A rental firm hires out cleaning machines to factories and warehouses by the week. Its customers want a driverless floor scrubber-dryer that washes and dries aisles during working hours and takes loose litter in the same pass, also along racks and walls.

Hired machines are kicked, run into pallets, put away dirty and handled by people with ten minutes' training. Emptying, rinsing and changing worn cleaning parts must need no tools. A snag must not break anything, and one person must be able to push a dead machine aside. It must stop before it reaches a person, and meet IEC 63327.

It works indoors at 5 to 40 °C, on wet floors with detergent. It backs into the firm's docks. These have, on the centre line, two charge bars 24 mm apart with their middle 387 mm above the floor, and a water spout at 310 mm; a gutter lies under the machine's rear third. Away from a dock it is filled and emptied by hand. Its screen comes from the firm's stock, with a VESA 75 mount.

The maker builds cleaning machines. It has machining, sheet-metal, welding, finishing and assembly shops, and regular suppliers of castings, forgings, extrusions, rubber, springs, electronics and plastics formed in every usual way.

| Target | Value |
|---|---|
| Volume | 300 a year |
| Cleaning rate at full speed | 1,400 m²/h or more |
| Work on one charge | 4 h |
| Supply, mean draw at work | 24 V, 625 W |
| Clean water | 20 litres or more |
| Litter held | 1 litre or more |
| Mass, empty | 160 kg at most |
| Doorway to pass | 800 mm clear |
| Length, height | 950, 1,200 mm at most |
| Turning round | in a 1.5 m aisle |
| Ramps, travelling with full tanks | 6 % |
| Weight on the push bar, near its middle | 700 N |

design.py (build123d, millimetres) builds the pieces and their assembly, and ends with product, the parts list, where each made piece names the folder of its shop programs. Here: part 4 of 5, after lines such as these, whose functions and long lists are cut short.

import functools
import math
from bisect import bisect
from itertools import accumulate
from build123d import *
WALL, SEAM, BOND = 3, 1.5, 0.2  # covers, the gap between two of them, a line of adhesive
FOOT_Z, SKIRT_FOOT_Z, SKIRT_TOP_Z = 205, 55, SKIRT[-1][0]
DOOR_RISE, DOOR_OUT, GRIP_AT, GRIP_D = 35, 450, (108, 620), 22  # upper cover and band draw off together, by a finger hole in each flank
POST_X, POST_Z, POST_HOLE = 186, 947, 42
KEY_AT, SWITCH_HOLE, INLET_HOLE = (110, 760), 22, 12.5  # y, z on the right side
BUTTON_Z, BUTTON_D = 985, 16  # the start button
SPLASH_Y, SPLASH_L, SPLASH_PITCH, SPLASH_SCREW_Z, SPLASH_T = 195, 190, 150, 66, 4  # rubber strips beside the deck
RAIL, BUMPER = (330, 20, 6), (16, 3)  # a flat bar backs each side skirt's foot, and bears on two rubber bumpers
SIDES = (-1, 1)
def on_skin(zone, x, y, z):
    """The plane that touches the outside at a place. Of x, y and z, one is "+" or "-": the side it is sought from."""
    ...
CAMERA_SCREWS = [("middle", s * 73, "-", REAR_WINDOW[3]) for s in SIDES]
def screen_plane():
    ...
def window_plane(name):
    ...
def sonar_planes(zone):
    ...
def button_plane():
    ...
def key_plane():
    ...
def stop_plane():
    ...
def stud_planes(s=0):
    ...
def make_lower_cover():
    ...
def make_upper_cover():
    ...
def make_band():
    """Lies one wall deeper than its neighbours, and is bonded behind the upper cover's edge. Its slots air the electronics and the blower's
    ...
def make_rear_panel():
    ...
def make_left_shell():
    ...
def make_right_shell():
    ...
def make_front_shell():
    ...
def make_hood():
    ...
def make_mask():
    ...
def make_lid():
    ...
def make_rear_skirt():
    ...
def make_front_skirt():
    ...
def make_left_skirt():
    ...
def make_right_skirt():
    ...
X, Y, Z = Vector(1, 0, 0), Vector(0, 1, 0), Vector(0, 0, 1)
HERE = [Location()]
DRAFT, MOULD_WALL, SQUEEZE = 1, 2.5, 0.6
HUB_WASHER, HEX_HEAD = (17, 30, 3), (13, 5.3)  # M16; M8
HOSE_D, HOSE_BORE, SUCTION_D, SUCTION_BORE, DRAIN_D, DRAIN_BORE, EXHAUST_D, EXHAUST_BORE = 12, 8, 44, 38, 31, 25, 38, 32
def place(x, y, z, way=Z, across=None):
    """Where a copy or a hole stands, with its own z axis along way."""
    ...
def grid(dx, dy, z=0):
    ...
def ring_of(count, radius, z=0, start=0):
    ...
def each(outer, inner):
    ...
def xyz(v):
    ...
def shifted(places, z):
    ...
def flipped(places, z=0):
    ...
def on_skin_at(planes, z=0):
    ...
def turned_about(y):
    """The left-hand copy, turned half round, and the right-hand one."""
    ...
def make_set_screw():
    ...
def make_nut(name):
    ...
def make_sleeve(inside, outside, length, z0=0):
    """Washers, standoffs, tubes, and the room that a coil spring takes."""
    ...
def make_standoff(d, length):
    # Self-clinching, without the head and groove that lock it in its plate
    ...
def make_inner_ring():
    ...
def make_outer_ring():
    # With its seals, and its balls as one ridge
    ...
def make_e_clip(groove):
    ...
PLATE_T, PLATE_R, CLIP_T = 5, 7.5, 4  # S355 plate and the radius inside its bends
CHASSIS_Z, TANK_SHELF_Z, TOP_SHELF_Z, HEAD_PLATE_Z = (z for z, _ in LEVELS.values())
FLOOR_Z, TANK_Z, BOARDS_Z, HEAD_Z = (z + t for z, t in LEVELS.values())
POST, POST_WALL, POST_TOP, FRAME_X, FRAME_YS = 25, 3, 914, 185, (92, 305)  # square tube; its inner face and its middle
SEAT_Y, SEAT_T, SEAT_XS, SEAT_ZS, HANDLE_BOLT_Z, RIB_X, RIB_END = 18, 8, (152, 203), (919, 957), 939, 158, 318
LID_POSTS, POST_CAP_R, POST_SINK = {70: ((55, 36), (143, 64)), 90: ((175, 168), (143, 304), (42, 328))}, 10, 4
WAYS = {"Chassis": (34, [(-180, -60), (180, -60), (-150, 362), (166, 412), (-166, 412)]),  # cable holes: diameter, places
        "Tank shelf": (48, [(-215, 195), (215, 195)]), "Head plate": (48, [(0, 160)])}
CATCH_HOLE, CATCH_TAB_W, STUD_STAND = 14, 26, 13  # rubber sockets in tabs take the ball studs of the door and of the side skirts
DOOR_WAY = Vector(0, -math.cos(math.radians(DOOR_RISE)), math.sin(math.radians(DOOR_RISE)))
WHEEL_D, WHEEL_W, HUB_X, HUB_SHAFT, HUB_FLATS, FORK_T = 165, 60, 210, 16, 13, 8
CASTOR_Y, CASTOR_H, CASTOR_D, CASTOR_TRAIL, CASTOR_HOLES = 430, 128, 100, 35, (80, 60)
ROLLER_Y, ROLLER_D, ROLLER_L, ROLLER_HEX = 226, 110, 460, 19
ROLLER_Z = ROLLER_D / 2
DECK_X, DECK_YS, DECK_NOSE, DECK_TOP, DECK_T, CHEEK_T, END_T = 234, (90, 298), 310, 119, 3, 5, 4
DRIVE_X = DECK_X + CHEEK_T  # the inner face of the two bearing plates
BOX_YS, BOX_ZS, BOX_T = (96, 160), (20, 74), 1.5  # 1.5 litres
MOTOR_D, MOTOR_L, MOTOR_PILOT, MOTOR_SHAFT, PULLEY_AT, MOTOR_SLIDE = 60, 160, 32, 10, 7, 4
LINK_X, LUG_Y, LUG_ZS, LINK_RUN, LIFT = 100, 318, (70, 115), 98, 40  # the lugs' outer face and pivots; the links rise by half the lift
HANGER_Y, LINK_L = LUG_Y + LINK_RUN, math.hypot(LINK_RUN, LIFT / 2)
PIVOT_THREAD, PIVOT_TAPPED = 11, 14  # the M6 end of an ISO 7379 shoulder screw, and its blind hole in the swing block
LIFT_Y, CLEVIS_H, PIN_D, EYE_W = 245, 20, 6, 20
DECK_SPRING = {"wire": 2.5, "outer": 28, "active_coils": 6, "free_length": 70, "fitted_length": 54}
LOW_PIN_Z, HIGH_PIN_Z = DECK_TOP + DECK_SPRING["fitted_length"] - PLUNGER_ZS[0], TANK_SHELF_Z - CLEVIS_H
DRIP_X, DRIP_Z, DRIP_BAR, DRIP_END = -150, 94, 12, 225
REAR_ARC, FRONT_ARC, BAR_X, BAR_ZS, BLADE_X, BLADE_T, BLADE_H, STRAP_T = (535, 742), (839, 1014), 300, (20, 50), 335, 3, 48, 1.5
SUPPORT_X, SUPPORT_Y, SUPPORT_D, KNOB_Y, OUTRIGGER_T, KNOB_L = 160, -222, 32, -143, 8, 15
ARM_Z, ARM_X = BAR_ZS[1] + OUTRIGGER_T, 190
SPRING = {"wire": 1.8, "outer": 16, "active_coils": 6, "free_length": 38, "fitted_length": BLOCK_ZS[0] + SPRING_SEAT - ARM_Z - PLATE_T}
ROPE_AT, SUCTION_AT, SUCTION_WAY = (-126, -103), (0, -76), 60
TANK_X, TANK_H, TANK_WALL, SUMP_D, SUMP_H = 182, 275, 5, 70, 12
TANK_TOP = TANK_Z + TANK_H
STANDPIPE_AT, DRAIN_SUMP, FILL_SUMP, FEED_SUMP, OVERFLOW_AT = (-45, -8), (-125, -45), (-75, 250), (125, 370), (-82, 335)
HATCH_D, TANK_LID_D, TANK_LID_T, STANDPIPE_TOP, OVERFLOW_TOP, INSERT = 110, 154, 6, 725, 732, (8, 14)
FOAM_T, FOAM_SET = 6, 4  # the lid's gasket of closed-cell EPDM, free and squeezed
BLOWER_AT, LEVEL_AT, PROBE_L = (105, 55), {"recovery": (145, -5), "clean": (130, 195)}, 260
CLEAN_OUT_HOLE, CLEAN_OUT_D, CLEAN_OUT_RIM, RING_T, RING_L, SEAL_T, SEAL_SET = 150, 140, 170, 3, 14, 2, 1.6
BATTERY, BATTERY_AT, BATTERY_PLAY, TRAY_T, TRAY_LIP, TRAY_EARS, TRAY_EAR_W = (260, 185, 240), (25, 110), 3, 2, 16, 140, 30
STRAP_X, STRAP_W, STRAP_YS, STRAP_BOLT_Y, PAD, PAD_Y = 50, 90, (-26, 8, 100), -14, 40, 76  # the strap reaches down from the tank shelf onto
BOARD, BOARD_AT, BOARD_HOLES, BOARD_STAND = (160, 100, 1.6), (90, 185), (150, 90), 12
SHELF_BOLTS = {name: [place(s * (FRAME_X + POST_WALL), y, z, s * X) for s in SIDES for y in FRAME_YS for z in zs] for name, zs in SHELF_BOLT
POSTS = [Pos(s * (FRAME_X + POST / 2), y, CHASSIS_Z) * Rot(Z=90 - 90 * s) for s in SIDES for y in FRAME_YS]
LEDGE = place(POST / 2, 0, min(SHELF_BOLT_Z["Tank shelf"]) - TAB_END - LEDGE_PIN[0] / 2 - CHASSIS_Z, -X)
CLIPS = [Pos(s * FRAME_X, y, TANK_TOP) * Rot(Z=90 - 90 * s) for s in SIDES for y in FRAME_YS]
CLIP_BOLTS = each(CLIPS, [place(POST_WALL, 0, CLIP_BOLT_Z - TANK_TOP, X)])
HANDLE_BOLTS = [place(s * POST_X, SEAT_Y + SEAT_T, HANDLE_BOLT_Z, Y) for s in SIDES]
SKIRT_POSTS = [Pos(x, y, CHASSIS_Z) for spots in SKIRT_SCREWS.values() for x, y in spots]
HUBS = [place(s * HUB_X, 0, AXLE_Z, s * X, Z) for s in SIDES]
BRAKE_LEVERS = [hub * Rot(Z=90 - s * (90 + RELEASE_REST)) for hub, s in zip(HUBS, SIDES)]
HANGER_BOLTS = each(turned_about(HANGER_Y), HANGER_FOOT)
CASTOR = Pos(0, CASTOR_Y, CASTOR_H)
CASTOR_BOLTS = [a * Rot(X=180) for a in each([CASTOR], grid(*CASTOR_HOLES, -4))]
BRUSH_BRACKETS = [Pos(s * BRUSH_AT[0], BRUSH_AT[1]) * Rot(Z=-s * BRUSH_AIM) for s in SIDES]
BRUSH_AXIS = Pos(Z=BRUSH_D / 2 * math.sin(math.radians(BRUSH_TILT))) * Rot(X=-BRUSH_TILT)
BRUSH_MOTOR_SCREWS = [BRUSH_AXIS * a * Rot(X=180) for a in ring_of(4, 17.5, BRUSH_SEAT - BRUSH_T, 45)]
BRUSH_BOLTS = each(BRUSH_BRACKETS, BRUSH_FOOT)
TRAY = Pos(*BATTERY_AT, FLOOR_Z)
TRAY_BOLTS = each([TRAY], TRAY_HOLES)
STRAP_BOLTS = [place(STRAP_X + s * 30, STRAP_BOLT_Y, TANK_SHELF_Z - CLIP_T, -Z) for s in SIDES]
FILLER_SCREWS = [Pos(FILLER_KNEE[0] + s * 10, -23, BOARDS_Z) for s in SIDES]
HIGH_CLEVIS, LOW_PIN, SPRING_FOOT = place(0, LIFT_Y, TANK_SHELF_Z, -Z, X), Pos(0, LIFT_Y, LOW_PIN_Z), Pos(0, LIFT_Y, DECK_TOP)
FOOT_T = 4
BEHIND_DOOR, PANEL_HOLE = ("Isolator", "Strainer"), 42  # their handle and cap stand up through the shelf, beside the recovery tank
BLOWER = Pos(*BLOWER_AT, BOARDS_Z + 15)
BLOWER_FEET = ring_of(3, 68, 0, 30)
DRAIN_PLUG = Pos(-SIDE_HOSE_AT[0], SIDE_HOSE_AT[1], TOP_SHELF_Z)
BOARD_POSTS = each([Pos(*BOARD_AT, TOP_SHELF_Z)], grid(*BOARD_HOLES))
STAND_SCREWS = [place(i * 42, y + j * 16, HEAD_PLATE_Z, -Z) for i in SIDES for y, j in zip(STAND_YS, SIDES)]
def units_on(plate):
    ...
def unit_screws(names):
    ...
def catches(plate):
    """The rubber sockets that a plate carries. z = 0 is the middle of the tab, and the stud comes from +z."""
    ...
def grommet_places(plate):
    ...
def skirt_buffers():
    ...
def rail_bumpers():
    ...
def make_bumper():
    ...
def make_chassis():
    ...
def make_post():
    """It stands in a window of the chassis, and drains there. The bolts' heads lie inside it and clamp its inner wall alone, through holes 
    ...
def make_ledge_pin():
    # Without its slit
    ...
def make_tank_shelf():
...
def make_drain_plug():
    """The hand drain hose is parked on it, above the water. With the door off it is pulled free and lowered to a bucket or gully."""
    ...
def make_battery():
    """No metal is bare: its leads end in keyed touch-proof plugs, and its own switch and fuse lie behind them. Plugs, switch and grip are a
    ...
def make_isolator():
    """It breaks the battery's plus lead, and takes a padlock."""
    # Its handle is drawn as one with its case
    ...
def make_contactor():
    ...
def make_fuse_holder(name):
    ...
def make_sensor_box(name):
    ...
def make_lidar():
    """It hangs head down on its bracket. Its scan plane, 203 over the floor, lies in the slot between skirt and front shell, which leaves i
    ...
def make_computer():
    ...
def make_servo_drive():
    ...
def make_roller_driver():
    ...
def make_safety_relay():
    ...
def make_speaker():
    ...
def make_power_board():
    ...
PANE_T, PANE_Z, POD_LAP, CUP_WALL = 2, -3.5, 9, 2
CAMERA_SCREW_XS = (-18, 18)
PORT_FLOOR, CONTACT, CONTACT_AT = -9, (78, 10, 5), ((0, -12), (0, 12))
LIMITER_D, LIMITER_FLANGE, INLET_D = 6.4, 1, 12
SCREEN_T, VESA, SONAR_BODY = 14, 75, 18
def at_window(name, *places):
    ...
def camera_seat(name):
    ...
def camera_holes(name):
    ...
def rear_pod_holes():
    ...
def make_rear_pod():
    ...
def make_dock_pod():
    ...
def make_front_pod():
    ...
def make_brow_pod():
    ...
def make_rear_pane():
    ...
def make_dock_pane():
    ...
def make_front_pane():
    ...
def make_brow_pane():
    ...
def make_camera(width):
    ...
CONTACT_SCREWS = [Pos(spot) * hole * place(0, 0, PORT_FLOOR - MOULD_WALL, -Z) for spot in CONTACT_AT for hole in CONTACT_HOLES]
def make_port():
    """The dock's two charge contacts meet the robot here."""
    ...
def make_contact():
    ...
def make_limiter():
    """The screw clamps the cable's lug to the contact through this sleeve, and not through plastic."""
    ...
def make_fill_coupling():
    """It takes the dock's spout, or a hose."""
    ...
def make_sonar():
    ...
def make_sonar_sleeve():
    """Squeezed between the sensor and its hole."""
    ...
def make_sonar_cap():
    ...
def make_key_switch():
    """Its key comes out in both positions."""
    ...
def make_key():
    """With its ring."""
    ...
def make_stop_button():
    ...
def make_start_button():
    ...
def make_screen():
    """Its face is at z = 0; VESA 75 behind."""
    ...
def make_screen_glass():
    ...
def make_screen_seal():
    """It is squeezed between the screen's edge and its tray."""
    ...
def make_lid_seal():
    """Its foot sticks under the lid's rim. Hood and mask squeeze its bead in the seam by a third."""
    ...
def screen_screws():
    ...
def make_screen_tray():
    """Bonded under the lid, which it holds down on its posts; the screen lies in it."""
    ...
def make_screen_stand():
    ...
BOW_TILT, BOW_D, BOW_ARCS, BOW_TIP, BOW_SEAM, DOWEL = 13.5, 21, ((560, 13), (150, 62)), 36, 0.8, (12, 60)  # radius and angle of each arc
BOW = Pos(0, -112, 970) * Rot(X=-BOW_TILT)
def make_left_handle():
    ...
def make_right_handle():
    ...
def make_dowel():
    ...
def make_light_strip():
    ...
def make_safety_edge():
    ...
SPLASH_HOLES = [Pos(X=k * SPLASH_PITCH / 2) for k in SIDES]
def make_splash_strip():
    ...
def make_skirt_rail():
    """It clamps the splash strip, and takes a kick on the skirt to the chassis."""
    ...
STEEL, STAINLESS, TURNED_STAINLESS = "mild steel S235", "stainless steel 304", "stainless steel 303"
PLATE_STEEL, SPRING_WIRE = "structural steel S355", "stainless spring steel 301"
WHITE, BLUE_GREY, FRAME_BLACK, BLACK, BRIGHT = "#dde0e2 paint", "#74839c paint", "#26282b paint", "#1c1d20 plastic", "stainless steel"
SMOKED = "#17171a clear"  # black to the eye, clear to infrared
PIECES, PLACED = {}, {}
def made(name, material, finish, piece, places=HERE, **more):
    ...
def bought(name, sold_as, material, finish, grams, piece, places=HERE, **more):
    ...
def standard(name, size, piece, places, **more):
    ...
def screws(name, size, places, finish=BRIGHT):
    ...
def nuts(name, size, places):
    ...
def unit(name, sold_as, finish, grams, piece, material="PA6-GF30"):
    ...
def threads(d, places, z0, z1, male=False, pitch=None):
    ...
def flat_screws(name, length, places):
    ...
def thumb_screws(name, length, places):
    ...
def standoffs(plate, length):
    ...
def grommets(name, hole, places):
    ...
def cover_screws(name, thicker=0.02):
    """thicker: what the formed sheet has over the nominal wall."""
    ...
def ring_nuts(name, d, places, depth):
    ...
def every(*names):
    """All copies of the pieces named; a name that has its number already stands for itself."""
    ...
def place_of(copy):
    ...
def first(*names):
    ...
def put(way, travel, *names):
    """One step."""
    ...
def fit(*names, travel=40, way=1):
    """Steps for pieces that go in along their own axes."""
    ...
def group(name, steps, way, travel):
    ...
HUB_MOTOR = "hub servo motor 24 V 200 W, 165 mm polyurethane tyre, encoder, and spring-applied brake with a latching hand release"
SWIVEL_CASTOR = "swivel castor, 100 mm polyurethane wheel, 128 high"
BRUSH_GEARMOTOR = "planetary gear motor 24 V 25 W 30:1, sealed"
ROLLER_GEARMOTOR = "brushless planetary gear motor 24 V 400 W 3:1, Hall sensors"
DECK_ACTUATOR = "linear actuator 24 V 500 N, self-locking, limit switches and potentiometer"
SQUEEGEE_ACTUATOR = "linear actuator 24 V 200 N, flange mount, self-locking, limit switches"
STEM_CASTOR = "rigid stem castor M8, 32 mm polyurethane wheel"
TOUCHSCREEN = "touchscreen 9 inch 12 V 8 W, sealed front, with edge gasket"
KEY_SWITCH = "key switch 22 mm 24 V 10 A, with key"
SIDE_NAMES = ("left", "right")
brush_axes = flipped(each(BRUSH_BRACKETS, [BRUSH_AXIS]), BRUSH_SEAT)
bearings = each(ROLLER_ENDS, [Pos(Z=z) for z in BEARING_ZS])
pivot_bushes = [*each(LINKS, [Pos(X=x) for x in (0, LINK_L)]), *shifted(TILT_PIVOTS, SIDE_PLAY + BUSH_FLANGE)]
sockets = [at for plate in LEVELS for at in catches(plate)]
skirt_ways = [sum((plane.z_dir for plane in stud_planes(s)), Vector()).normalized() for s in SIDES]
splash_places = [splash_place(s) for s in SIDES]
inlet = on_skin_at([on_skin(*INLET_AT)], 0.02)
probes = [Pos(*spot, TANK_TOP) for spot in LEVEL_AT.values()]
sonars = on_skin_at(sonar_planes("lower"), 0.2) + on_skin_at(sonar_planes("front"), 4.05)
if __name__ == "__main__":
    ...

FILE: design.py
    assembly = Compound(children=[
        *made("Chassis", PLATE_STEEL, FRAME_BLACK, make_chassis()),  # Chassis
        *made("Post", STEEL, FRAME_BLACK, make_post(), POSTS),  # Post
        *bought("Ledge pin", "spring pin ISO 8752 5x30", SPRING_WIRE, BRIGHT, 3, make_ledge_pin(), each(POSTS, [LEDGE])),  # Ledge pin
        *made("Tank shelf", PLATE_STEEL, FRAME_BLACK, make_tank_shelf()),  # Tank shelf
        *made("Top shelf", PLATE_STEEL, FRAME_BLACK, make_top_shelf()),  # Top shelf
        *made("Head plate", PLATE_STEEL, FRAME_BLACK, make_head_plate()),  # Head plate
        *made("Handle seat", PLATE_STEEL, FRAME_BLACK, make_handle_seat(), [place(s * POST_X, SEAT_Y + SEAT_T / 2, HANDLE_BOLT_Z, -s * Y, s * X) for s in SIDES]),  # Handle seat
        *made("Handle rib", PLATE_STEEL, FRAME_BLACK, make_handle_rib(), [Pos(X=s * RIB_X) for s in SIDES]),  # Handle rib
        *screws("Tank shelf bolt", "ISO4762 M5x8", SHELF_BOLTS["Tank shelf"]),  # Tank shelf bolt
        *screws("Top shelf bolt", "ISO4762 M5x8", SHELF_BOLTS["Top shelf"]),  # Top shelf bolt
        *screws("Head plate bolt", "ISO4762 M5x8", SHELF_BOLTS["Head plate"]),  # Head plate bolt
        *standoffs("Chassis", 25),  # Chassis standoff 4x25
        *standoffs("Tank shelf", 12),  # Tank shelf standoff 4x12
        *standoffs("Tank shelf", 25),  # Tank shelf standoff 4x25
        *standoffs("Top shelf", 12),  # Top shelf standoff 4x12
        *standoffs("Head plate", 12),  # Head plate standoff 4x12
        *standard("Skirt standoff", "STANDOFF M4x18", make_standoff(4, 18), SKIRT_POSTS),  # Skirt standoff
        *grommets("Chassis", WAYS["Chassis"][0], grommet_places("Chassis")),  # Chassis grommet
        *grommets("Tank shelf", WAYS["Tank shelf"][0], grommet_places("Tank shelf")),  # Tank shelf grommet
        *grommets("Head plate", WAYS["Head plate"][0], grommet_places("Head plate")),  # Head plate grommet
        *grommets("Hose", SUCTION_WAY, [Pos(*spot, CHASSIS_Z) for spot in (SUCTION_AT, OVERFLOW_AT)]),  # Hose grommet
        *grommets("Catch", CATCH_HOLE, shifted(sockets, -PLATE_T / 2)),  # Catch grommet

        *made("Wheel bracket", PLATE_STEEL, FRAME_BLACK, make_wheel_bracket(), [Pos(X=-HUB_X), Pos(X=HUB_X - FORK_T)]),  # Wheel bracket
        *bought("Hub stator", HUB_MOTOR, "steel C45", "steel", 2300, make_hub_stator(), HUBS, threads=threads(HUB_SHAFT, HERE, -4, -20, True, 1.5)),  # Hub stator
        *bought("Hub wheel", HUB_MOTOR, "TPU", "#2a2a2c plastic", 2500, make_hub_wheel(), HUBS),  # Hub wheel
        *bought("Brake lever", HUB_MOTOR, STAINLESS, BRIGHT, 110, make_brake_lever(), BRAKE_LEVERS),  # Brake lever
        *standard("Hub washer", "ISO7089 M16", make_sleeve(*HUB_WASHER), flipped(HUBS, -FORK_T)),  # Hub washer
        *standard("Hub nut", "ISO4035 M16x1.5", make_nut("ISO4035 M16x1.5"), flipped(HUBS, -FORK_T - HUB_WASHER[2])),  # Hub nut
        *made("Castor stand", PLATE_STEEL, FRAME_BLACK, make_castor_stand(), [Pos(Y=CASTOR_Y)]),  # Castor stand
        *bought("Castor plate", SWIVEL_CASTOR, STAINLESS, BRIGHT, 420, make_castor_plate(), [CASTOR]),  # Castor plate
        *bought("Castor fork", SWIVEL_CASTOR, STAINLESS, BRIGHT, 340, make_castor_fork(), [CASTOR]),  # Castor fork
        *bought("Castor wheel", SWIVEL_CASTOR, "TPU", "#3a3a3c plastic", 380, make_wheel(CASTOR_D, 32, 12), [place(0, CASTOR_Y - CASTOR_TRAIL, CASTOR_D / 2, X)]),  # Castor wheel
        *screws("Castor bolt", "ISO4762 M8x20", CASTOR_BOLTS),  # Castor bolt
        *nuts("Castor nut", "ISO7040 M8", flipped(CASTOR_BOLTS, -4 - PLATE_T)),  # Castor nut

        *made("Brush bracket", STAINLESS, BRIGHT, make_brush_bracket(), BRUSH_BRACKETS),  # Brush bracket
        *screws("Brush bracket bolt", "ISO4762 M5x10", BRUSH_BOLTS),  # Brush bracket bolt
        *bought("Brush motor", BRUSH_GEARMOTOR, STEEL, "black paint", 560, make_brush_motor(), brush_axes, threads=threads(4, ring_of(4, 17.5, 0, 45), 0, -10)),  # Brush motor
        *bought("Brush shaft", BRUSH_GEARMOTOR, STAINLESS, BRIGHT, 20, make_brush_shaft(), brush_axes),  # Brush shaft
        *screws("Brush motor screw", "ISO4762 M4x10", each(BRUSH_BRACKETS, BRUSH_MOTOR_SCREWS)),  # Brush motor screw
        *bought("Side brush", "side brush 200 mm, nylon on a snap-on polypropylene hub", "PP", "#17181a plastic", 190, make_side_brush(), each(BRUSH_BRACKETS, [BRUSH_AXIS])),  # Side brush

        *made("Deck hood", STAINLESS, BRIGHT, make_deck_hood()),  # Deck hood
        *made("Deck cheek", STAINLESS, BRIGHT, make_deck_cheek(), [Pos(X=-DRIVE_X), Pos(X=DECK_X)]),  # Deck cheek
        *made("Deck shroud", STAINLESS, BRIGHT, make_deck_shroud(), [Pos(0, ROLLER_Y, ROLLER_Z)]),  # Deck shroud
        *made("Deck lug", STAINLESS, BRIGHT, make_deck_lug(), [Pos(X=-LINK_X), Pos(X=LINK_X - PLATE_T)]),  # Deck lug
        *made("Drip bar", STAINLESS, BRIGHT, make_drip_bar(), [DRIP_BAR_AT]),  # Drip bar
        *made("Drip cap", STAINLESS, BRIGHT, make_drip_cap(), [DRIP_BAR_AT * place(s * DRIP_END, 0, 0, s * X, Z) for s in SIDES]),  # Drip cap
        *bought("Drip nipple", "weld-on hose nipple 8 mm", STAINLESS, BRIGHT, 9, make_drip_nipple(), [DRIP_INLET]),  # Drip nipple
        *made("Deck flap", "rubber EPDM", "black rubber", make_deck_flap()),  # Deck flap
        *made("Flap strip", STAINLESS, BRIGHT, make_flap_strip()),  # Flap strip
        *bought("Flap screw", "wing screw DIN 316 M4x8", STAINLESS, BRIGHT, 3, make_wing_screw(), FLAP_SCREWS, threads=threads(4, HERE, 0, -8, True)),  # Flap screw
        *made("Idler plate", STAINLESS, BRIGHT, make_idler_plate(), [Pos(X=-DRIVE_X - END_T)]),  # Idler plate
        *made("Drive plate", STAINLESS, BRIGHT, make_drive_plate(), [Pos(X=DRIVE_X)]),  # Drive plate
        *screws("Plate bolt", "ISO7380 M5x10", PLATE_BOLTS[3:]),  # Plate bolt
        *thumb_screws("Idler screw", 10, PLATE_BOLTS[:3]),  # Idler screw
        *made("Bearing housing", TURNED_STAINLESS, BRIGHT, make_bearing_housing(), ROLLER_ENDS),  # Bearing housing
        *screws("Housing screw", "ISO7380 M4x12", each(ROLLER_ENDS, HOUSING_SCREWS)),  # Housing screw
        *standard("Outer ring", "BEARING 6001", make_outer_ring(), bearings, material="stainless steel 420"),  # Outer ring
        *standard("Inner ring", "BEARING 6001", make_inner_ring(), bearings, material="stainless steel 420"),  # Inner ring
        *bought("Circlip", "circlip DIN 472 28x1.2", "stainless spring steel 301", BRIGHT, 2, make_circlip(), shifted(ROLLER_ENDS, BEARING_ZS[0]), flexible=True),  # Circlip
        *made("Idler stub", TURNED_STAINLESS, BRIGHT, make_idler_stub(), ROLLER_ENDS[:1]),  # Idler stub
        *made("Drive dog", TURNED_STAINLESS, BRIGHT, make_drive_dog(), ROLLER_ENDS[1:]),  # Drive dog
        *made("Spacer", TURNED_STAINLESS, BRIGHT, make_spacer(), shifted(ROLLER_ENDS, -2)),  # Spacer
        *standard("Idler clip", "DIN6799 9", make_e_clip(9), shifted(ROLLER_ENDS[:1], PULLEY_AT + 0.02)),  # Idler clip
        *bought("Roller", "roller brush 110 x 460, nylon on polypropylene", "PP", "#d9dade plastic", 2100, make_roller(), [Pos(0, ROLLER_Y, ROLLER_Z)]),  # Roller
        *bought("Roller motor", ROLLER_GEARMOTOR, STEEL, "black paint", 2500, make_roller_motor(), [ROLLER_MOTOR], threads=threads(5, MOTOR_SCREWS, -END_T, -END_T - 10)),  # Roller motor
        *bought("Motor shaft", ROLLER_GEARMOTOR, "steel C45", "steel", 25, make_motor_shaft(), [ROLLER_MOTOR]),  # Motor shaft
        *screws("Motor screw", "ISO7380 M5x12", each([ROLLER_MOTOR], MOTOR_SCREWS)),  # Motor screw
        *bought("Motor pulley", "timing pulley HTD 18-5M-15, D-bore 10", "aluminium 6061-T6", "aluminium", 22, make_pulley("Motor pulley"), [ROLLER_MOTOR],
                threads=threads(5, [set_screw_place("Motor pulley")], 1, -8)),  # Motor pulley
        *bought("Roller pulley", "timing pulley HTD 30-5M-15, D-bore 12", "aluminium 6061-T6", "aluminium", 68, make_pulley("Roller pulley"), ROLLER_ENDS[1:],
                threads=threads(5, [set_screw_place("Roller pulley")], 9, -8)),  # Roller pulley
        *standard("Set screw", "ISO4026 M5x8", make_set_screw(), [at * set_screw_place(name) for name, (_, _, at) in PULLEYS.items()]),  # Set screw
        *bought("Belt", "toothed belt HTD 335-5M-15", "rubber CR", "black rubber", 20, make_belt()),  # Belt
        *made("Belt cover", "ABS", BLACK, make_belt_cover()),  # Belt cover
        *screws("Belt cover screw", "ISO4762 M4x8", BELT_COVER_SCREWS),  # Belt cover screw

        *made("Debris box", STAINLESS, BRIGHT, make_debris_box()),  # Debris box
        *made("Box end", STAINLESS, BRIGHT, make_box_end(), [Pos(X=DRIVE_X)]),  # Box end
        *made("Box front", STAINLESS, BRIGHT, make_box_front(), [Pos(X=-DRIVE_X - BOX_T)]),  # Box front
        *thumb_screws("Box screw", 8, [place(-DRIVE_X - BOX_T, *BOX_SCREW_AT, -X)]),  # Box screw

        *made("Hanger", PLATE_STEEL, FRAME_BLACK, make_hanger(), turned_about(HANGER_Y)),  # Hanger
        *screws("Hanger bolt", "ISO4762 M6x20", HANGER_BOLTS),  # Hanger bolt
        *nuts("Hanger nut", "ISO7040 M6", flipped(HANGER_BOLTS, -2 * PLATE_T)),  # Hanger nut
        *made("Link", STAINLESS, BRIGHT, make_link(), LINKS),  # Link
        *made("Pivot bush", "acetal (POM)", "white plastic", make_pivot_bush(), pivot_bushes),  # Pivot bush
        *bought("Shoulder screw", "shoulder screw ISO 7379 8x8, M6", STAINLESS, BRIGHT, 10, make_shoulder_screw(), HANGER_PIVOTS + LUG_PIVOTS + TILT_PIVOTS, threads=threads(6, HERE, 0, -PIVOT_THREAD, True)),  # Shoulder screw
        *nuts("Pivot nut", "ISO4035 M6", flipped(HANGER_PIVOTS + LUG_PIVOTS, -PLATE_T)),  # Pivot nut
        *made("Spring guide", STAINLESS, BRIGHT, make_spring_guide(), [SPRING_FOOT]),  # Spring guide
        *made("Deck spring", SPRING_WIRE, BRIGHT, make_coil(DECK_SPRING), [SPRING_FOOT]),  # Deck spring
        *made("Plunger", "acetal (POM)", "white plastic", make_plunger(), [LOW_PIN]),  # Plunger
        *made("Float pin", TURNED_STAINLESS, BRIGHT, make_float_pin(), [PINS["Float pin"]]),  # Float pin
        *bought("Clevis", "actuator mounting bracket, 6 mm pin", STAINLESS, BRIGHT, 44, make_clevis(), [HIGH_CLEVIS]),  # Clevis
        *screws("High clevis bolt", "ISO4762 M8x20", shifted([HIGH_CLEVIS], 3)),  # High clevis bolt
        *nuts("Clevis nut", "ISO7040 M8", flipped([HIGH_CLEVIS], -PLATE_T)),  # Clevis nut
        *made("Clevis pin", TURNED_STAINLESS, BRIGHT, make_clevis_pin(), [PINS["Clevis pin"]]),  # Clevis pin
        *standard("Pin clip", "DIN6799 5", make_e_clip(5), [at * Pos(Z=pin_groove(name)[1] + 0.02) for name, at in PINS.items()]),  # Pin clip
        *bought("Deck actuator", DECK_ACTUATOR, "aluminium 6063-T6", "aluminium", 950, make_deck_actuator(), [Pos(0, LIFT_Y, HIGH_PIN_Z)]),  # Deck actuator
        *bought("Deck rod", DECK_ACTUATOR, "aluminium 6063-T6", "aluminium", 110, make_deck_rod(), [LOW_PIN]),  # Deck rod

        *made("Swing post", TURNED_STAINLESS, BRIGHT, make_swing_post()),  # Swing post
        *screws("Swing bolt", "ISO4762 M8x20", [Pos(Z=FLOOR_Z)]),  # Swing bolt
        *made("Swing block", "aluminium 6061-T6", "black anodised", make_swing_block()),  # Swing block
        *made("Swing bush", "acetal (POM)", "white plastic", make_swing_bush(), SWING_BUSHES),  # Swing bush
        *made("Stop bracket", PLATE_STEEL, FRAME_BLACK, make_stop_bracket()),  # Stop bracket
        *made("Squeegee spring", SPRING_WIRE, BRIGHT, make_coil(SPRING), SPRINGS),  # Squeegee spring
        *screws("Spring peg", "ISO4762 M5x6", SPRING_PEGS),  # Spring peg
        *bought("Buffer", "rubber buffer 15 x 20, M5", "rubber NR", "black rubber", 7, make_buffer(), BUFFERS + skirt_buffers(), threads=threads(5, HERE, 0, -8, True)),  # Buffer
        *made("Squeegee arm", STAINLESS, "#2f3134 paint", make_squeegee_arm()),  # Squeegee arm
        *unit("Squeegee actuator", SQUEEGEE_ACTUATOR, "aluminium", 520, make_squeegee_actuator(), "aluminium 6063-T6"),  # Squeegee actuator
        *bought("Squeegee rod", SQUEEGEE_ACTUATOR, STAINLESS, BRIGHT, 60, make_squeegee_rod(), [Pos(*ROPE_AT, ROD_END_Z)]),  # Squeegee rod
        *made("Squeegee bar", "aluminium 6061-T6", "aluminium", make_squeegee_bar()),  # Squeegee bar
        *made("Rear blade", "rubber", "#1f8fe0 plastic", make_rear_blade()),  # Rear blade
        *made("Front blade", "rubber", "#1f8fe0 plastic", make_front_blade()),  # Front blade
        *made("Front strap", STAINLESS, BRIGHT, make_front_strap()),  # Front strap
        *made("Long strap", STAINLESS, BRIGHT, make_long_strap()),  # Long strap
        *made("Short strap", STAINLESS, BRIGHT, make_short_strap()),  # Short strap
        *bought("Strap latch", "toggle latch with keeper, weld-on", STAINLESS, BRIGHT, 40, make_strap_latch()),  # Strap latch
        *flat_screws("Front strap screw", STRAP_SCREW_L, shifted(STRAP_SCREWS[FRONT_ARC], 0.04)),  # Front strap screw
        *flat_screws("Rear strap screw", STRAP_SCREW_L, shifted(STRAP_SCREWS[REAR_ARC], STRAP_T)),  # Rear strap screw
        *made("Left end clamp", STAINLESS, BRIGHT, make_left_end_clamp(), STRAP_SCREWS[REAR_ARC][:1]),  # Left end clamp
        *made("Right end clamp", STAINLESS, BRIGHT, make_right_end_clamp(), STRAP_SCREWS[REAR_ARC][1:]),  # Right end clamp
        *bought("Wing screw", "wing screw DIN 316 M4x8", STAINLESS, BRIGHT, 3, make_wing_screw(), WING_SCREWS, threads=threads(4, HERE, 0, -8, True)),  # Wing screw
        *made("Suction cap", "PA12", BLACK, make_suction_cap()),  # Suction cap
        *screws("Suction cap screw", "ISO4762 M4x12", CAP_SCREWS),  # Suction cap screw
        *made("Outrigger", STAINLESS, BRIGHT, make_outrigger(), OUTRIGGERS),  # Outrigger
        *screws("Outrigger bolt", "ISO4762 M6x20", each(OUTRIGGERS, OUTRIGGER_HOLES)),  # Outrigger bolt
        *bought("Support fork", STEM_CASTOR, STAINLESS, BRIGHT, 32, make_support_fork(), SUPPORTS, threads=threads(8, HERE, SUPPORT_D + 8, ARM_Z + 13, True)),  # Support fork
        *bought("Support wheel", STEM_CASTOR, "TPU", "#55585c plastic", 14, make_wheel(SUPPORT_D, 12, 5), each(SUPPORTS, [place(0, 0, SUPPORT_D / 2, X)])),  # Support wheel
        *nuts("Lock nut", "ISO4035 M8", shifted(SUPPORTS, ARM_Z)),  # Lock nut
        *nuts("Dome nut", "DIN1587 M8", shifted(SUPPORTS, ARM_Z + 4)),  # Dome nut
        *bought("Wing knob", f"wing knob M8x{KNOB_L}", "PA6-GF30", "#b5432f plastic", 20, make_wing_knob(), KNOBS, threads=threads(8, HERE, 0, -KNOB_L, True)),  # Wing knob

        *made("Recovery tank", "HDPE", "#6b7076 plastic", make_recovery_tank()),  # Recovery tank
        *made("Clean tank", "HDPE", "#e6e8e3 plastic", make_clean_tank()),  # Clean tank
        *made("Tank clip", STEEL, FRAME_BLACK, make_tank_clip(), CLIPS),  # Tank clip
        *screws("Tank clip bolt", "ISO4762 M5x16", CLIP_BOLTS),  # Tank clip bolt
        *nuts("Tank clip nut", "ISO7040 M5", flipped(CLIP_BOLTS, -POST_WALL - CLIP_T)),  # Tank clip nut
        *made("Standpipe", "HDPE", BLACK, make_standpipe(), [Pos(*STANDPIPE_AT, STANDPIPE_ZS[0]), Pos(*OVERFLOW_AT, OVERFLOW_FOOT)]),  # Standpipe
        *made("Basket", "PP", "#d8d8d2 plastic", make_basket(), [Pos(*STANDPIPE_AT, STANDPIPE_TOP)]),  # Basket
        *made("Tank gasket", "foam", "black rubber", make_tank_gasket(), [Pos(*STANDPIPE_AT, TANK_TOP)]),  # Tank gasket
        *made("Tank lid", "acrylic", "clear", make_tank_lid(), [Pos(*STANDPIPE_AT, TANK_TOP + FOAM_SET)]),  # Tank lid
        *bought("Tank insert", "knurled press-in insert M5 with flange, closed end", STAINLESS, BRIGHT, 4, make_tank_insert(), LID_SCREWS, threads=threads(5, HERE, -0.2, 2 - INSERT[1])),  # Tank insert
        *thumb_screws("Tank lid screw", 20, shifted(LID_SCREWS, FOAM_SET + TANK_LID_T)),  # Tank lid screw
        *bought("Drain fitting", "spin-weld hose fitting 25 mm", "HDPE", BLACK, 14, make_tank_fitting(DRAIN_BORE, DRAIN_BORE), [place(*DRAIN_SUMP, SUMP_Z, -Z)]),  # Drain fitting
        *bought("Water fitting", "spin-weld hose fitting 8 mm", "HDPE", BLACK, 5, make_tank_fitting(FITTING_HOLE, HOSE_BORE), [place(*spot, SUMP_Z, -Z) for spot in (FILL_SUMP, FEED_SUMP)]),  # Water fitting
        *bought("Clean-out ring", "threaded access ring 140 mm, spin-weld", "HDPE", BLACK, 50, make_clean_out_ring(), [CLEAN_OUT], threads=threads(CLEAN_OUT_D, HERE, RING_T, RING_T - RING_L, pitch=4)),  # Clean-out ring
        *bought("Clean-out seal", "flat ring gasket 142 x 160 x 2", "rubber EPDM", "black rubber", 10, make_sleeve(CLEAN_OUT_D + 2, CLEAN_OUT_D + 20, SEAL_T), shifted([CLEAN_OUT], RING_T)),  # Clean-out seal
        *bought("Clean-out cap", "screw-in access cap 140 mm with grip bar", "PP", "#2b66c4 plastic", 110, make_clean_out_cap(), shifted([CLEAN_OUT], RING_T + SEAL_SET),
                threads=threads(CLEAN_OUT_D, HERE, 0, 1 - RING_L, True, 4)),  # Clean-out cap
        *bought("Filler", "angled filler neck 50 mm with mounting pad and 32 mm barb", "PP", BLACK, 50, make_filler(),
                threads=threads(NECK_D, [FILLER_NECK], *NECK_ZS[::-1], True, 3) + threads(4, FILLER_SCREWS, -PLATE_T, -PLATE_T - 9)),  # Filler
        *bought("Filler cap", "screw cap 50 mm", "PP", "#2b66c4 plastic", 11, make_filler_cap(), [FILLER_NECK], threads=threads(NECK_D, HERE, NECK_ZS[0] + 2, NECK_ZS[1], pitch=3)),  # Filler cap
        *screws("Filler screw", "ISO7380 M4x12", FILLER_SCREWS),  # Filler screw
        *bought("Filler elbow", "spin-weld hose elbow 32 mm", "HDPE", BLACK, 28, make_filler_elbow(), [FILLER_ELBOW]),  # Filler elbow
        *bought("Float valve", "float valve seat 38 mm, spin-weld", "HDPE", BLACK, 30, make_float_valve(), [Pos(*BLOWER_AT, TANK_TOP)],
                threads=threads(FLOAT_THREAD, HERE, FLOAT_SEAT - 2, -TANK_WALL - 1, True, 3)),  # Float valve
        *bought("Float cage", "screw-on float cage with ball and foam screen", "PP", BLACK, 35, make_float_cage(), [Pos(*BLOWER_AT, TANK_TOP)],
                threads=threads(FLOAT_THREAD, HERE, -TANK_WALL - 1, FLOAT_SEAT - 4, pitch=3)),  # Float cage
        *bought("Level sensor", f"level probe {PROBE_L} mm 5 V", "PP", BLACK, 38, make_level_sensor(), probes),  # Level sensor
        *bought("Probe seal", "push-in tank seal 16 x 8", "rubber EPDM", "black rubber", 2, make_probe_seal(), probes),  # Probe seal
        *bought("Blower sleeve", "rubber hose sleeve for 38 mm spigots, 46 long", "rubber EPDM", "black rubber", 22, make_sleeve(SUCTION_BORE - 1, SUCTION_D, 46), [SLEEVE]),  # Blower sleeve
        *bought("Hose clip", "worm-drive hose clamp DIN 3017 32-50, 9 wide", STAINLESS, BRIGHT, 18, make_hose_clip(), [SLEEVE * Pos(Z=z) for z in (3, 31.5)]),  # Hose clip
        *bought("Blower", "brushless bypass blower 24 V 250 W 10 kPa with CAN driver and muffler", "PA6-GF30", BLACK, 1700, make_blower(), [BLOWER]),  # Blower
        *bought("Blower mount", "rubber mount 16 x 15, M5 both ends", "rubber NR", "black rubber", 9, make_rubber_mount(16, 15, 5), shifted(each([BLOWER], BLOWER_FEET), -15),
                threads=threads(5, HERE, 0, 6.75) + threads(5, HERE, 15, 8.25)),  # Blower mount
        *screws("Blower screw", "ISO7380 M5x10", shifted(each([BLOWER], BLOWER_FEET), FOOT_T)),  # Blower screw
        *screws("Mount screw", "ISO7380 M5x10", flipped(each([BLOWER], BLOWER_FEET), -15 - PLATE_T)),  # Mount screw
        *unit("Pump", "diaphragm pump 24 V 20 W", BLACK, 620, make_pump()),  # Pump
        *unit("Strainer", "panel-mount water strainer 8 mm, which shuts off as its cap is unscrewed", "#9db4c4 plastic", 130, make_strainer(), "PP"),  # Strainer
        *unit("Dosing valve", "solenoid valve 24 V 5 W, 8 mm", BLACK, 160, make_valve("Dosing valve")),  # Dosing valve
        *unit("Fill valve", "solenoid valve 24 V 5 W, 8 mm, for mains water", BLACK, 160, make_valve("Fill valve")),  # Fill valve
        *unit("Drain valve", "motorised ball valve 24 V 5 W, DN20, with a branched inlet", "#39507a plastic", 430, make_drain_valve()),  # Drain valve
        *bought("Drain plug", "hose plug 25 mm with M5 thread", "PP", BLACK, 18, make_drain_plug(), [DRAIN_PLUG], threads=threads(5, HERE, 0, -12)),  # Drain plug
        *screws("Drain plug screw", "ISO7380 M5x16", shifted([DRAIN_PLUG], PLATE_T)),  # Drain plug screw

        *made("Battery tray", STEEL, FRAME_BLACK, make_battery_tray(), [TRAY]),  # Battery tray
        *bought("Battery", "LiFePO4 battery 24 V 100 Ah in a steel case, with switch, fuse, touch-proof plugs, switched charge input, and a BMS that counts its charge by a shunt and reports on CAN",
                STEEL, "#2d4f8a paint", 23000, make_battery(), shifted([TRAY], TRAY_T)),  # Battery
        *made("Battery strap", STEEL, FRAME_BLACK, make_battery_strap()),  # Battery strap
        *bought("Strap pad", "self-adhesive EPDM foam pad 40 x 40 x 6", "foam", "black rubber", 2, make_strap_pad(), STRAP_PADS),  # Strap pad
        *screws("Tray bolt", "ISO4762 M5x8", TRAY_BOLTS),  # Tray bolt
        *screws("Strap bolt", "ISO4762 M5x8", STRAP_BOLTS),  # Strap bolt
        *unit("Isolator", "battery isolating switch 24 V 100 A, panel mount, lockable", "#c0281e plastic", 170, make_isolator()),  # Isolator
        *unit("Fuse holder", "covered fuse holder with 60 A fuse and 15 A branch fuse", BLACK, 80, make_fuse_holder("Fuse holder")),  # Fuse holder
        *unit("Branch fuse", "covered fuse block with a 30 A and a 20 A fuse and a minus bar", BLACK, 70, make_fuse_holder("Branch fuse")),  # Branch fuse
        *unit("Contactor", "contactor 24 V 100 A with mirror contact and precharge resistor", BLACK, 380, make_contactor()),  # Contactor
        *unit("Front sensor box", "sensor and actuator distribution box IP67, 10 sockets", "#b8bbbd plastic", 210, make_sensor_box("Front sensor box"), "PC V0"),  # Front sensor box
        *unit("Rear sensor box", "sensor and actuator distribution box IP67, 8 sockets", "#b8bbbd plastic", 175, make_sensor_box("Rear sensor box"), "PC V0"),  # Rear sensor box
        *unit("Lidar", "safety laser scanner 24 V 4 W, four switched field sets, two safety outputs and measuring data, with bracket", BLACK, 650, make_lidar(), "PC"),  # Lidar
        *unit("Computer", "fanless navigation computer 12 V 25 W with radio and inertial sensor", "#3d4147 paint", 1200, make_computer(), "aluminium 6063-T6"),  # Computer
        *unit("Servo drive", "dual servo drive 24 V 2 x 15 A, 30 A peak, CAN, brake and encoder outputs, safe stop, safely limited torque, safe torque off", "#3d4147 paint", 480, make_servo_drive(), "aluminium 6063-T6"),  # Servo drive
        *unit("Roller driver", "brushless motor driver 24 V 20 A, 40 A peak, CAN", "#3d4147 paint", 260, make_roller_driver(), "aluminium 6063-T6"),  # Roller driver
        *unit("Safety relay", "programmable safety relay 24 V, CAN, six two-channel inputs, two encoder inputs, field-select outputs, a latching and a self-restarting output pair, 8 A contacts",
              "#e2b820 plastic", 320, make_safety_relay()),  # Safety relay
        *unit("Speaker", "speaker 8 ohm 5 W", BLACK, 110, make_speaker(), "ABS"),  # Speaker
        *screws("Chassis unit screw", "ISO4762 M4x8", unit_screws(units_on("Chassis"))),  # Chassis unit screw
        *screws("Sensor box screw", "ISO4762 M4x8", unit_screws(units_on("Tank shelf"))),  # Sensor box screw
        *screws("Shelf unit screw", "ISO4762 M4x8", unit_screws(units_on("Top shelf"))),  # Shelf unit screw
        *screws("Speaker screw", "ISO4762 M4x8", unit_screws(["Speaker"])),  # Speaker screw
        *made("Power board", "FR4", "#1d6b3a plastic", make_power_board(), [Pos(*BOARD_AT, TOP_SHELF_Z + BOARD_STAND)]),  # Power board
        *standard("Board standoff", f"STANDOFF M3x{BOARD_STAND}", make_standoff(3, BOARD_STAND), BOARD_POSTS),  # Board standoff
        *screws("Board screw", "ISO4762 M3x8", shifted(BOARD_POSTS, BOARD_STAND + BOARD[2])),  # Board screw

        *made("Lower cover", "ABS", WHITE, make_lower_cover()),  # Lower cover
        *made("Upper cover", "ABS", WHITE, make_upper_cover()),  # Upper cover
        *made("Band", "ABS", BLACK, make_band()),  # Band
        *made("Rear panel", "ABS", WHITE, make_rear_panel()),  # Rear panel
        *made("Left shell", "ABS", WHITE, make_left_shell()),  # Left shell
        *made("Right shell", "ABS", WHITE, make_right_shell()),  # Right shell
        *made("Front shell", "ABS", WHITE, make_front_shell()),  # Front shell
        *made("Hood", "ABS", BLUE_GREY, make_hood()),  # Hood
        *made("Mask", "ABS", BLUE_GREY, make_mask()),  # Mask
        *made("Lid", "ABS", BLUE_GREY, make_lid()),  # Lid
        *made("Rear skirt", "ABS", BLUE_GREY, make_rear_skirt()),  # Rear skirt
        *made("Front skirt", "ABS", BLUE_GREY, make_front_skirt()),  # Front skirt
        *made("Left skirt", "ABS", BLUE_GREY, make_left_skirt()),  # Left skirt
        *made("Right skirt", "ABS", BLUE_GREY, make_right_skirt()),  # Right skirt
        *cover_screws("Lower cover"),  # Lower cover screw
        *made("Left top peg", "PA12", BLACK, make_left_top_peg(), catches("Top shelf")[:1]),  # Left top peg
        *made("Right top peg", "PA12", BLACK, make_right_top_peg(), catches("Top shelf")[1:]),  # Right top peg
        *made("Left side peg", "PA12", BLACK, make_left_side_peg(), catches("Tank shelf")[:1]),  # Left side peg
        *made("Right side peg", "PA12", BLACK, make_right_side_peg(), catches("Tank shelf")[1:]),  # Right side peg
        *cover_screws("Rear panel"),  # Rear panel screw
        *cover_screws("Side shell", 0.28),  # Side shell screw
        *cover_screws("Front shell"),  # Front shell screw
        *cover_screws("Hood"),  # Hood screw
        *cover_screws("Mask"),  # Mask screw
        *bought("Skirt stud", "ball stud 11 mm with M4 thread", "acetal (POM)", BLACK, 5, make_skirt_stud(), catches("Chassis"), threads=threads(4, HERE, STUD_TOP, STUD_TOP - 9)),  # Skirt stud
        *screws("Stud screw", "ISO7380 M4x10", on_skin_at(stud_planes(), 0.12)),  # Stud screw
        *bought("Lid seal", "self-adhesive L-section seal of EPDM sponge, 9 x 4.5", "foam", "black rubber", 10, make_lid_seal()),  # Lid seal
        *standard("Short lid post", "ISO4017 M8x70", make_lid_post(70), shifted(lid_posts(70), -POST_SINK)),  # Short lid post
        *standard("Long lid post", "ISO4017 M8x90", make_lid_post(90), shifted(lid_posts(90), -POST_SINK)),  # Long lid post
        *bought("Post cap", "domed push-on cap 20 mm for an M8 hexagon head", "rubber CR", "black rubber", 4, make_post_cap(), lid_posts()),  # Post cap
        *nuts("Post nut", "ISO4035 M8", flipped(lid_post_holes())),  # Post nut
        *screws("Skirt screw", "ISO7380 M4x10", shifted(SKIRT_POSTS, SKIRT_TOP_Z - CHASSIS_Z)),  # Skirt screw
        *made("Splash strip", "rubber EPDM", "black rubber", make_splash_strip(), splash_places),  # Splash strip
        *made("Skirt rail", STAINLESS, BRIGHT, make_skirt_rail(), splash_places),  # Skirt rail
        *flat_screws("Splash screw", 12, shifted(each(splash_places, SPLASH_HOLES), SPLASH_T + WALL + 0.15)),  # Splash screw
        *standard("Rail bumper", f"FOOT {BUMPER[0]}x{BUMPER[1]}", make_bumper(), rail_bumpers()),  # Rail bumper
        *bought("Light strip", "LED light strip, blue, 24 V 8 W, in an opal sleeve", "PVC", "#3f7dff plastic", 90, make_light_strip()),  # Light strip
        *bought("Safety edge", "hollow pressure-sensing safety edge 25 x 15, self-adhesive", "rubber EPDM", "black rubber", 190, make_safety_edge()),  # Safety edge
        *made("Left handle", "aluminium A356", BLUE_GREY, make_left_handle(), [BOW]),  # Left handle
        *made("Right handle", "aluminium A356", BLUE_GREY, make_right_handle(), [BOW]),  # Right handle
        *bought("Handle dowel", "hardened dowel pin ISO 8734 12x60, stainless C1", "stainless steel 420", BRIGHT, 52, make_dowel(), [BOW * place(-DOWEL[1] / 2, 0, 0, X)]),  # Handle dowel
        *screws("Handle bolt", "ISO4762 M10x30", HANDLE_BOLTS),  # Handle bolt

        *made("Rear pod", "ABS", BLACK, make_rear_pod(), at_window("rear")),  # Rear pod
        *made("Dock pod", "ABS", BLACK, make_dock_pod(), at_window("dock")),  # Dock pod
        *made("Front pod", "ABS", BLACK, make_front_pod(), at_window("front")),  # Front pod
        *made("Brow pod", "ABS", BLACK, make_brow_pod(), at_window("brow")),  # Brow pod
        *made("Rear pane", "acrylic", SMOKED, make_rear_pane(), at_window("rear", Pos(Z=PANE_Z))),  # Rear pane
        *made("Dock pane", "acrylic", SMOKED, make_dock_pane(), at_window("dock", Pos(Z=PANE_Z))),  # Dock pane
        *made("Front pane", "acrylic", SMOKED, make_front_pane(), at_window("front", Pos(Z=PANE_Z))),  # Front pane
        *made("Brow pane", "acrylic", SMOKED, make_brow_pane(), at_window("brow", Pos(Z=PANE_Z))),  # Brow pane
        *bought("Wide camera", "infrared stereo depth camera 5 V 2 W, 90 wide", "aluminium 6063-T6", "black anodised", 60, make_camera(90),
                [a for name in ("rear", "brow") for a in at_window(name, camera_seat(name))], threads=threads(3, [Pos(X=x) for x in CAMERA_SCREW_XS], 0, 7)),  # Wide camera
        *bought("Small camera", "infrared depth camera 5 V 2 W, 50 wide", "aluminium 6063-T6", "black anodised", 35, make_camera(50),
                [a for name in ("dock", "front") for a in at_window(name, camera_seat(name))], threads=threads(3, [Pos(X=x) for x in CAMERA_SCREW_XS], 0, 7)),  # Small camera
        *screws("Camera screw", "ISO4762 M3x8", [a for name in ("rear", "dock", "front", "brow") for a in at_window(name, *camera_holes(name))]),  # Camera screw
        *nuts("Pod nut", "ISO10511 M4", flipped(at_window("rear", *rear_pod_holes()), -MOULD_WALL)),  # Pod nut
        *screws("Pod screw", "ISO7380 M4x12", on_skin_at([on_skin(*spot) for spot in CAMERA_SCREWS], 0.02), "blackened steel"),  # Pod screw
        *made("Port", "PC-ABS V0", "#2b2629 plastic", make_port(), at_window("port")),  # Port

        *made("Contact", "copper", "#4c484a nickel", make_contact(), at_window("port", *(Pos(*spot, PORT_FLOOR) for spot in CONTACT_AT))),  # Contact
        *bought("Limiter", "flanged compression limiter M4", "brass C360", "nickel", 1, make_limiter(), at_window("port", *CONTACT_SCREWS)),  # Limiter
        *screws("Contact screw", "ISO4762 M4x8", shifted(at_window("port", *CONTACT_SCREWS), LIMITER_FLANGE)),  # Contact screw
        *bought("Fill coupling", "bulkhead water inlet M12x1 with check valve, 8 mm barb", "brass C360", "nickel", 16, make_fill_coupling(), inlet, threads=threads(INLET_D, HERE, 0, -10, True, 1)),  # Fill coupling
        *ring_nuts("Coupling nut", INLET_D, inlet, WALL + 0.04),  # Coupling nut
        *bought("Sonar", "ultrasonic sensor 12 V, 18 mm, with distance and switching outputs", "PBT-GF30", "#8d9197 plastic", 12, make_sonar(), sonars),  # Sonar
        *bought("Sonar sleeve", "rubber sleeve 22 x 18", "rubber EPDM", "black rubber", 2, make_sonar_sleeve(), sonars),  # Sonar sleeve
        *made("Sonar cap", "ABS", "#eef0f1 plastic", make_sonar_cap(), on_skin_at(sonar_planes("front"), 0.05)),  # Sonar cap
        *bought("Key switch", KEY_SWITCH, "zinc", BLACK, 70, make_key_switch(), on_skin_at([key_plane()], 0.12), threads=threads(SWITCH_HOLE, HERE, 0, -16, True, 1)),  # Key switch
        *bought("Key", KEY_SWITCH, "brass C360", "nickel", 9, make_key(), on_skin_at([key_plane()], 0.12)),  # Key
        *bought("Stop button", "emergency stop button 22 mm, 40 mm head, two channels", "PA6-GF30", "#c0281e plastic", 50, make_stop_button(), on_skin_at([stop_plane()], 0.12), threads=threads(SWITCH_HOLE, HERE, 0, -16, True, 1)),  # Stop button
        *bought("Start button", "push button 16 mm 24 V", STAINLESS, "#c9cdd2 paint", 18, make_start_button(), on_skin_at([button_plane()], 0.02), threads=threads(BUTTON_D, HERE, 0, -16, True, 1)),  # Start button
        *ring_nuts("Switch nut", SWITCH_HOLE, on_skin_at([key_plane(), stop_plane().offset(-0.45)]), WALL + 0.25),  # Switch nut
        *ring_nuts("Button nut", BUTTON_D, on_skin_at([button_plane()]), WALL + 0.75),  # Button nut
        *made("Screen tray", "ABS", BLACK, make_screen_tray(), on_skin_at([screen_plane()])),  # Screen tray
        *made("Screen stand", STEEL, FRAME_BLACK, make_screen_stand()),  # Screen stand
        *screws("Stand screw", "ISO4762 M4x10", STAND_SCREWS),  # Stand screw
        *bought("Screen", TOUCHSCREEN, "aluminium 6063-T6", "#101114 paint", 620, make_screen(), on_skin_at([screen_plane()]), threads=threads(4, grid(VESA, VESA), -SCREEN_T, 8 - SCREEN_T)),  # Screen
        *bought("Screen glass", TOUCHSCREEN, "glass", "#a9c8f5 plastic", 60, make_screen_glass(), on_skin_at([screen_plane()])),  # Screen glass
        *bought("Screen seal", TOUCHSCREEN, "rubber EPDM", "black rubber", 3, make_screen_seal(), on_skin_at([screen_plane()])),  # Screen seal
        *screws("Screen screw", "ISO4762 M4x12", screen_screws()),  # Screen screw
    ])

    def numbered(name, *numbers):
        return [f"{name}-{n}" for n in numbers]

    def roller_end(k, plate, shaft):
        """A bearing plate with its housing, bearings and shaft."""
        out, rings = X * SIDES[k - 1], (2 * k, 2 * k - 1)
        return [first(f"Bearing housing-{k}"), *(put(-out, 40, f"Outer ring-{n}", f"Inner ring-{n}") for n in rings), put(-out, 20, f"Circlip-{k}"), put(-out, 70, shaft),
                put(out, 40, plate), put(out, 30, *numbered("Housing screw", *range(3 * k - 2, 3 * k + 1))), put(out, 40, f"Spacer-{k}")]

    def sensor_pod(name, camera, k):
        """A pod with its camera and pane, put in from inside its cover."""
        way = window_plane(name).z_dir
        steps = [first(f"{name.title()} pod"), put(way, 60, camera), *fit(*numbered("Camera screw", 2 * k - 1, 2 * k)), put(way, 20, f"{name.title()} pane")]
        return [{"group": f"{name} camera", "steps": steps},
                {"put": [f"@{name} camera"], "path": [xyz(-way * 6), [0, -math.copysign(200, way.Y), 0]]}]

    def standoffs_of(plate):
        return [name for name in PLACED if name.startswith(f"{plate} standoff")]

    def from_the_rear(lift, name):
        return {"put": every(name), "path": [[0, 0, lift], [0, -420, 0]]}

    def through_hatch(insert):
        inward = (Vector(*STANDPIPE_AT, TANK_TOP) - place_of(insert).position) * 0.5
        return {"put": [insert], "path": [[0, 0, -8], xyz(inward), [0, 0, 50]]}

    def through_the_door(lift, name):
        return {"put": every(name), "path": [[0, 0, lift], [0, -300, 0]]}

    def through_the_ring(name):
        drop = CLEAN_OUT.position.Z - TANK_TOP - (FLOAT_FOOT - TANK_WALL) / 2
        return {"put": every(name), "path": [[0, 0, drop], [20 - BLOWER_AT[0], -BLOWER_AT[1], 0], [0, -300, 0]]}

    def over_the_cover(name):
        return {"put": every(name), "path": [[0, -22, 0], [0, 0, 40], [0, -200, 0]]}

    def pair(name, k):
        return numbered(name, 2 * k - 1, 2 * k)

    def open_side(clip):
        return -Plane(place_of(clip)).x_dir

    deck_steps = [
        first("Deck hood"), {"group": "drip bar", "steps": [first("Drip bar"), *fit("Drip cap", "Drip nipple")]}, {"put": ["@drip bar"], "path": [[0, -40, 0], [0, 0, -80]]},
        put(-Z, 120, "Deck shroud"), put(Y + Z, 40, "Deck lug"), put(Z, 30, "Spring guide"), put(-X, 30, "Deck cheek-1"), put(X, 30, "Deck cheek-2"),
        put(-Z, 70, "Deck flap"), put(-Z, 70, "Flap strip"), *fit("Flap screw"),
        put(Z, 110, "Deck spring"), put(Z, 60, "Plunger"),
        *group("drive end", [*roller_end(2, "Drive plate", "Drive dog"), put(-X, 60, "Roller motor", "Motor shaft"), *fit("Motor screw"), *fit("Motor pulley", "Roller pulley", "Set screw"),
                             {"put": ["Belt-1"], "in_place": "wound"}, put(X, 40, "Belt cover"), *fit("Belt cover screw")], X, 200),
        *fit("Plate bolt"), put(-X, 520, "Roller"),
        *group("idler end", [*roller_end(1, "Idler plate", "Idler stub"), put(open_side("Idler clip-1"), 25, "Idler clip")], -X, 80), *fit("Idler screw")]
    swing_steps = [
        first("Swing block"), *fit("Swing bush", way=-1), put(-Z, 110, "Swing post"), *fit("Squeegee spring"),
        *group("arm", [first("Squeegee arm"), *fit(*numbered("Pivot bush", 9, 10), way=-1, travel=15), *fit(*numbered("Spring peg", 3, 4))], -Z, 80), *fit(*numbered("Shoulder screw", 9, 10))]
    squeegee_steps = [
        first("Squeegee bar"), put(Y, 30, "Front blade"), put(Y, 30, "Front strap"), *fit("Front strap screw"), put(-Y, 30, "Rear blade"),
        *group("rear straps", [first("Long strap"), put(-Y, 30, "Strap latch"), put(Y, 30, "Short strap")], -Y, 40),
        put(Z, 40, "Left end clamp", "Right end clamp"), *fit("Rear strap screw", "Wing screw"), put(Z, 70, "Suction cap"), *fit("Suction cap screw"),
        put(Z, 30, "Outrigger"), *fit("Outrigger bolt"), *(put(-Z, 50, f"Support fork-{k}", f"Support wheel-{k}") for k in (1, 2)), *fit("Lock nut", "Dome nut")]
    head_steps = [
        first("Head plate"), put(Z, 40, "Handle rib"), put(-Y, 40, "Handle seat"), *fit(*standoffs_of("Head plate"), "Head plate grommet"), put(Z, 50, "Speaker"), *fit("Speaker screw"),
        *fit("Short lid post", "Long lid post", "Post cap", "Post nut"),
        *group("screen", [first("Screen stand"), put(screen_plane().z_dir, 40, "Screen tray"), *group("lid", [first("Lid"), put(-Z, 40, "Lid seal"), *fit("Stop button", "Switch nut-2", travel=50)], screen_plane().z_dir, 60),
                          put(screen_plane().z_dir, 40, "Screen", "Screen glass", "Screen seal"), *fit("Screen screw")], Z, 60), *fit("Stand screw")]
    door_steps = [
        first("Upper cover"), put((0, 1, 0.3), 60, "Band"), *sensor_pod("dock", "Small camera-1", 2), put(Y, 40, "Left top peg", "Right top peg"), put(X, 40, "Left side peg"), put(-X, 40, "Right side peg")]

    def skirt_steps(k):
        return [first(f"{SIDE_NAMES[k - 1].title()} skirt"), *fit(f"Splash strip-{k}", f"Skirt rail-{k}", way=-1), *fit(*pair("Splash screw", k)),
                *fit(*pair("Skirt stud", k), way=-1), *fit(*pair("Stud screw", k))]

    ORDER = [
        first("Chassis"), put(Z, 60, "Post"), *fit("Ledge pin", way=-1), put(-Z, 40, "Wheel bracket", "Castor stand", "Stop bracket"), *fit(*standoffs_of("Chassis"), "Skirt standoff", "Chassis grommet", *numbered("Catch grommet", 1, 2, 3, 4)),
        put(-Z, 40, "Hanger"), *fit("Hanger bolt", "Hanger nut", *numbered("Spring peg", 1, 2), "Buffer"), *fit("Rail bumper", way=-1),
        *group("swing", swing_steps, -Y, 200), *fit("Swing bolt", "Hose grommet"),
        *(put(-Z, 120, f"Hub stator-{k}", f"Hub wheel-{k}", f"Brake lever-{k}") for k in (1, 2)), *fit("Hub washer", "Hub nut", travel=25),
        put(-Z, 60, "Castor plate", "Castor fork", "Castor wheel"), *fit("Castor bolt"),
        *({"put": numbered("Castor nut", k, k + 1), "path": [[0, 0, 14], [s * 40, 0, 0]]} for k, s in zip((1, 3), SIDES)),
        *group("deck", deck_steps, -Z, 220),
        *(step for k in range(1, 5) for step in group(f"link {k}", [first(f"Link-{k}"), *fit(*numbered("Pivot bush", 2 * k - 1, 2 * k), way=-1)], X * SIDES[k > 2], 30)),
        *fit(*numbered("Shoulder screw", *range(1, 9)), "Pivot nut", travel=25),
        *(step for k in (1, 2) for step in group(f"brush motor {k}", [first(f"Brush bracket-{k}"), put(-Plane(brush_axes[k - 1]).z_dir, 60, f"Brush motor-{k}", f"Brush shaft-{k}"),
                                                                      *fit(*numbered("Brush motor screw", *range(4 * k - 3, 4 * k + 1)))], -Z, 60)), *fit("Brush bracket bolt"),
        put(Z, 60, "Battery tray"), *fit("Tray bolt"), put(Z, 120, *units_on("Chassis"), "Squeegee rod"), *fit("Chassis unit screw", travel=130),
        put(Z, 120, "Deck actuator", "Deck rod"), *fit("Float pin", travel=50), put(open_side("Pin clip-2"), 12, "Pin clip-2"),
        put(-Y, 200, "Rear skirt"), *group("front skirt", [first("Front skirt"), put(Y, 60, "Light strip", "Safety edge")], Y, 200), *fit("Skirt screw"),
        *group("tank shelf", [first("Tank shelf"), *fit(*standoffs_of("Tank shelf"), "Tank shelf grommet", *numbered("Catch grommet", 5, 6), "Clevis", "High clevis bolt", "Clevis nut",
                                                        "Front sensor box"), *fit(*BEHIND_DOOR, travel=80), *fit("Sensor box screw")], Z, 520), *fit("Tank shelf bolt"),
        {"put": every("Clevis pin"), "path": [[-100, 0, 0], [0, 340, 0]]}, put(open_side("Pin clip-1"), 12, "Pin clip-1"),
        *group("recovery tank", [first("Recovery tank"), put(-Z, 320, "Standpipe-1"), *fit("Drain fitting", "Clean-out ring"), *map(through_hatch, every("Tank insert")),
                                 *fit("Float valve", "Probe seal-1", "Level sensor-1", "Blower sleeve", "Hose clip-1", "Hose clip-2", travel=280)], Z, 520),
        *group("clean tank", [first("Clean tank"), put(-Z, 320, "Standpipe-2"), *fit("Water fitting", "Filler elbow"), *fit("Probe seal-2", "Level sensor-2", travel=280)], Z, 520),
        put(Z, 180, "Tank clip"), *fit("Tank clip bolt", "Tank clip nut"),
        *group("top shelf", [first("Top shelf"), *fit(*standoffs_of("Top shelf"), *numbered("Catch grommet", 7, 8), "Board standoff", "Blower mount"), *fit("Drain plug", way=-1), put(-Z, 80, "Filler"), *fit("Filler screw"),
                             put(Z, 130, "Blower", "Power board", *units_on("Top shelf")), *fit("Drain plug screw", "Blower screw", "Mount screw", "Board screw", "Shelf unit screw")], Z, 200), *fit("Top shelf bolt"),
        *group("head", head_steps, Z, 120), *fit("Head plate bolt"),
        *group("rear panel", [first("Rear panel"), *sensor_pod("rear", "Wide camera-1", 1), *fit("Pod screw", "Pod nut")], (0, -0.3, 1), 650), *fit("Rear panel screw"),
        put(-X, 150, "Left shell"), *group("right shell", [first("Right shell"), put(key_plane().z_dir, 50, "Key switch", "Key"), *fit("Switch nut-1", travel=50)], X, 150), *fit("Side shell screw"),
        from_the_rear(TRAY_LIP + 2, "Battery"), {"group": "battery strap", "steps": [first("Battery strap"), put(-Z, 30, "Strap pad")]},
        # The strap goes in tilted, and its bolts lever the pads down on the battery
        {"put": ["@battery strap"], "turn": {"at": [STRAP_X, STRAP_YS[1] - 1.5 * CLIP_T, TANK_SHELF_Z], "axis": [1, 0, 0], "angle": 3}, "path": [[0, 0, -0.5], [0, -320, 0]]}, *fit("Strap bolt"),
        *group("lower cover", [first("Lower cover"), *fit(*numbered("Sonar sleeve", 1, 2), *numbered("Sonar", 1, 2), "Fill coupling", "Coupling nut"),
                               *group("port", [first("Port"), *fit("Contact", "Limiter", "Contact screw")], -window_plane("port").z_dir, 40)], -Y, 300), *fit("Lower cover screw"),
        *group("front shell", [first("Front shell"), *fit("Sonar cap", *numbered("Sonar sleeve", 3, 4), *numbered("Sonar", 3, 4))], Y, 250), *fit("Front shell screw"),
        put(Z, 250, "Hood"), *fit("Hood screw"),
        *group("handle", [first("Left handle"), put(X, 50, "Handle dowel"), put(X, 50, "Right handle")], -Plane(BOW).y_dir, 150), *fit("Handle bolt"),
        *group("mask", [first("Mask"), *sensor_pod("front", "Small camera-2", 3), *sensor_pod("brow", "Wide camera-2", 4), *fit("Start button", "Button nut", travel=50)], Y, 350), *fit("Mask screw"),
        *group("debris box", [first("Debris box"), put(X, 20, "Box end"), put(-X, 20, "Box front")], -X, 520), *fit("Box screw"),
        *(step for k in (1, 2) for step in group(f"{SIDE_NAMES[k - 1]} skirt", skirt_steps(k), skirt_ways[k - 1], 80)),
        through_the_ring("Float cage"), *map(over_the_cover, ("Clean-out seal", "Clean-out cap")), {"put": every("Filler cap"), "path": [xyz(Plane(FILLER_NECK).z_dir * 12), [0, -200, 0]]},
        through_the_door(42, "Basket"), through_the_door(12, "Tank gasket"), through_the_door(12, "Tank lid"), *fit("Tank lid screw", travel=22), *group("door", door_steps, DOOR_WAY, DOOR_OUT),
        *fit("Side brush", way=-1),
        *group("squeegee", squeegee_steps, -Y, 200), {"put": every("Wing knob"), "path": [[0, 0, 30], [0, -150, 0]]},
    ]

    pegs = ("Left top peg", "Right top peg", "Left side peg", "Right side peg")

    product = {
        "name": "Autonomous floor scrubber-dryer",
        "yearly": 300,
        "pieces": PIECES,
